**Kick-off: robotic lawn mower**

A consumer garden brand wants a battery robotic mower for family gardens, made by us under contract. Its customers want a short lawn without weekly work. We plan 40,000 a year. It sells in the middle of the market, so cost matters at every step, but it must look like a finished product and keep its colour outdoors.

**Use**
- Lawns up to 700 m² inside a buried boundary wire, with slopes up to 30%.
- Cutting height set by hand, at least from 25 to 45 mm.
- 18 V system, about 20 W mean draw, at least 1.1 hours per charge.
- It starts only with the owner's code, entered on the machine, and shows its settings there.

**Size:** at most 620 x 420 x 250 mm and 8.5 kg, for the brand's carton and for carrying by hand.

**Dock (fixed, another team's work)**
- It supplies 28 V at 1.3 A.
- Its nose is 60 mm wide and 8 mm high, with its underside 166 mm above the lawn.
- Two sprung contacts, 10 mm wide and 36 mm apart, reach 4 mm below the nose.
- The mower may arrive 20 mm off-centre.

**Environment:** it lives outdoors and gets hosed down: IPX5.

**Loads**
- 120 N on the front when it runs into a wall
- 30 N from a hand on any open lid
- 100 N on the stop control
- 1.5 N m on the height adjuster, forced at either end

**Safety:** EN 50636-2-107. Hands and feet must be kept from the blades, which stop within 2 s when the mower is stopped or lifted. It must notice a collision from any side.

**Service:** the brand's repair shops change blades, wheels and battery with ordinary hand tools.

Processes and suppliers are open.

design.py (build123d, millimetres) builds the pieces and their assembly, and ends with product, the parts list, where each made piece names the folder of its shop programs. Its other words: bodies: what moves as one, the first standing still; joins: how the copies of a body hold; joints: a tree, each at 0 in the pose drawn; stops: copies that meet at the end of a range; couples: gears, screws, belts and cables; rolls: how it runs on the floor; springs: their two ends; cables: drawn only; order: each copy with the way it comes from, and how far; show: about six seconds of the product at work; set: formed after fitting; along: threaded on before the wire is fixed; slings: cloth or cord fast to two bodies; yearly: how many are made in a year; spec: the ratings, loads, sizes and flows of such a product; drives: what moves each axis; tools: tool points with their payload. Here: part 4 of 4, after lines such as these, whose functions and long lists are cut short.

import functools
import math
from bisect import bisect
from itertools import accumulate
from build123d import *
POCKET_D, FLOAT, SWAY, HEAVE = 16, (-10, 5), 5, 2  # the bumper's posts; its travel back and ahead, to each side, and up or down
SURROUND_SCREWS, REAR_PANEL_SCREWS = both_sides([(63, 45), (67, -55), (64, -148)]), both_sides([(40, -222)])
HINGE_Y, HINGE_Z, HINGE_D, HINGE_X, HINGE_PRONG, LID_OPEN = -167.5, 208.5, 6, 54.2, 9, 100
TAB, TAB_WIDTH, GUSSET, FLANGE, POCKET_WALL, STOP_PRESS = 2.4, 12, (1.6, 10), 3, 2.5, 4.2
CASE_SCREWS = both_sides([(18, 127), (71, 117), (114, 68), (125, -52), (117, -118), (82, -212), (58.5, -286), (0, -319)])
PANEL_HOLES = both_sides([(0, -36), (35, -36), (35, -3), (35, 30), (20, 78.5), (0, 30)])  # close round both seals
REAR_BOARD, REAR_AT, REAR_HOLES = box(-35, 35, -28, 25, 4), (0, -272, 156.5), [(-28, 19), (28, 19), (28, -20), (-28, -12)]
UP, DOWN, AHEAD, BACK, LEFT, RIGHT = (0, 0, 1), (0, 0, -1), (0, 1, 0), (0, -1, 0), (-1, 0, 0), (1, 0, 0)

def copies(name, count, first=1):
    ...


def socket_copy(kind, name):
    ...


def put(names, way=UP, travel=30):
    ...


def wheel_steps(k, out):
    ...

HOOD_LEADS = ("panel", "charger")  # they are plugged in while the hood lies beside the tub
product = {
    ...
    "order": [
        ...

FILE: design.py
        {"group": "front board", "steps": [put("Front board-1"), put(socket_copy("Socket", "front board"), BACK), put(socket_copy("Plug", "front board"), BACK)]},
        put("@front board", UP, 45),
        {"group": "rear board", "steps": [put("Rear board-1"), put(socket_copy("Socket", "rear board"), DOWN), put(socket_copy("Plug", "rear board"), DOWN)]},
        put("@rear board"), put(copies("Rear board screw", len(REAR_HOLES))),
        put("Cord seal-1"),
        {"group": "hood", "steps": [
            put("Upper chassis-1"), put(["Vent-1", "Grommet-1", "Charging socket-1"]), put("Catch magnet-1", DOWN, 70), put(["Keymat-1", "Window gasket-1"], DOWN, 55), put("Window-1", DOWN, 55),
            {"group": "panel board", "steps": [put("Panel board-1"), put("Display-1"), put(socket_copy("Socket", "panel board"), DOWN)]},
            put("@panel board", DOWN, 55), put(copies("Panel board screw", len(PANEL_HOLES)), DOWN), put(socket_copy("Plug", "panel board"), DOWN),
        ]},
        put([socket_copy("Plug", name) for name in HOOD_LEADS]), put("@hood", UP, 80), put(copies("Case screw", len(CASE_SCREWS))),
        put("Height dial-1"), put("Dial washer-1"), put("Dial screw-1"), put("Height knob-1"), put("Knob screw-1"),
        *wheel_steps(1, LEFT), *wheel_steps(2, RIGHT),
        *[put([f"{name}-{k}" for name in ("Mount foot", "Body mount", "Mount head")], UP, 45) for k in range(1, 5)], put(copies("Mount screw", 4), DOWN),
        {"group": "bumper", "steps": [
            put("Bumper-1"), put(copies("Mount post", 2), DOWN),
            {"group": "front panel", "steps": [put("Front panel-1"), put("Bump magnet-1", BACK)]},
            put("@front panel", AHEAD, 80), put(copies("Front panel screw", 4), DOWN), put(copies("Corner screw", 2), BACK),
            put("Rear skirt-1", BACK, 290), put(copies("Skirt screw", 4), AHEAD),
            {"group": "mouth", "steps": [
                put("Charging mouth-1"), put("Bump magnet-2", AHEAD), put(copies("Charging contact", 2), AHEAD, 45),
                put(copies("Ring terminal", 2), AHEAD), put(copies("Contact screw", 2), AHEAD),
            ]},
            put("@mouth", BACK, 70), put(copies("Mouth screw", 2), AHEAD),
        ]},
        put("@bumper", UP, 180), put(copies("Bumper screw", 4), UP, 60), put("Charging plug-1", BACK, 15),
        {"group": "cover", "steps": [
            put("Top cover-1"), put("Stop spring-1"), {"group": "button", "steps": [put("Stop button-1"), put("Stop magnet-1", DOWN)]}, put("@button", UP, 45),
            {"group": "lid", "steps": [put("Lid-1"), put("Catch magnet-2", DOWN)]},
            put("@lid"), put("Rear panel-1"), put("Surround-1", UP, 45), put(copies("Surround screw", len(SURROUND_SCREWS + REAR_PANEL_SCREWS)), DOWN),
        ]},
        put("@cover", UP, 60), put(copies("Cover screw", 4), DOWN, 50),
        {"group": "disc", "steps": [put("Cutting disc-1"), put(copies("Blade insert", 3), DOWN), put(copies("Blade", 3), DOWN), put(copies("Blade screw", 3), DOWN)]},
        put("@disc", DOWN), put(copies("Disc screw", 3), DOWN),
    ],
    "show": [
        {"move": {"stop": STOP_PRESS}, "seconds": 0.3},
        {"move": {"stop": 0, "lid": LID_OPEN}, "seconds": 0.8},
        {"move": {"height knob": 600}, "seconds": 1},
        {"move": {"lid": 0}, "seconds": 0.6},
        {"move": {"roll": 600, "cutter": 3600}, "seconds": 1.8, "steady": True},
        {"move": {"bumper float": FLOAT[0], "cutter": 3960}, "seconds": 0.2},
        {"move": {"bumper float": 0, "roll": 400, "caster swivel": 180, "cutter": 6120}, "seconds": 1.2},
        {"move": {"bumper sway": SWAY, "cutter": 6480}, "seconds": 0.2},
        {"move": {"bumper sway": 0, "cutter": 6840}, "seconds": 0.2},
    ],
    "spec": {
        "size": [550, 380, 230], "grams": 7300, "volts": 18, "watts": 20, "run_hours": 1.1,
        "ip": 45,  # it is sealed to IPX5, which has no digit for dust
        "loads": [  # running into a wall; a hand on the open lid, on the stop button and on the knob at its end stop
            {"on": "Front panel-1", "newtons": 120, "way": list(BACK), "at": [0, 186, 80]},
            {"joint": "lid", "newtons": 30}, {"joint": "stop", "newtons": 100}, {"joint": "height knob", "newton_metres": 1.5},
        ],
    },
}
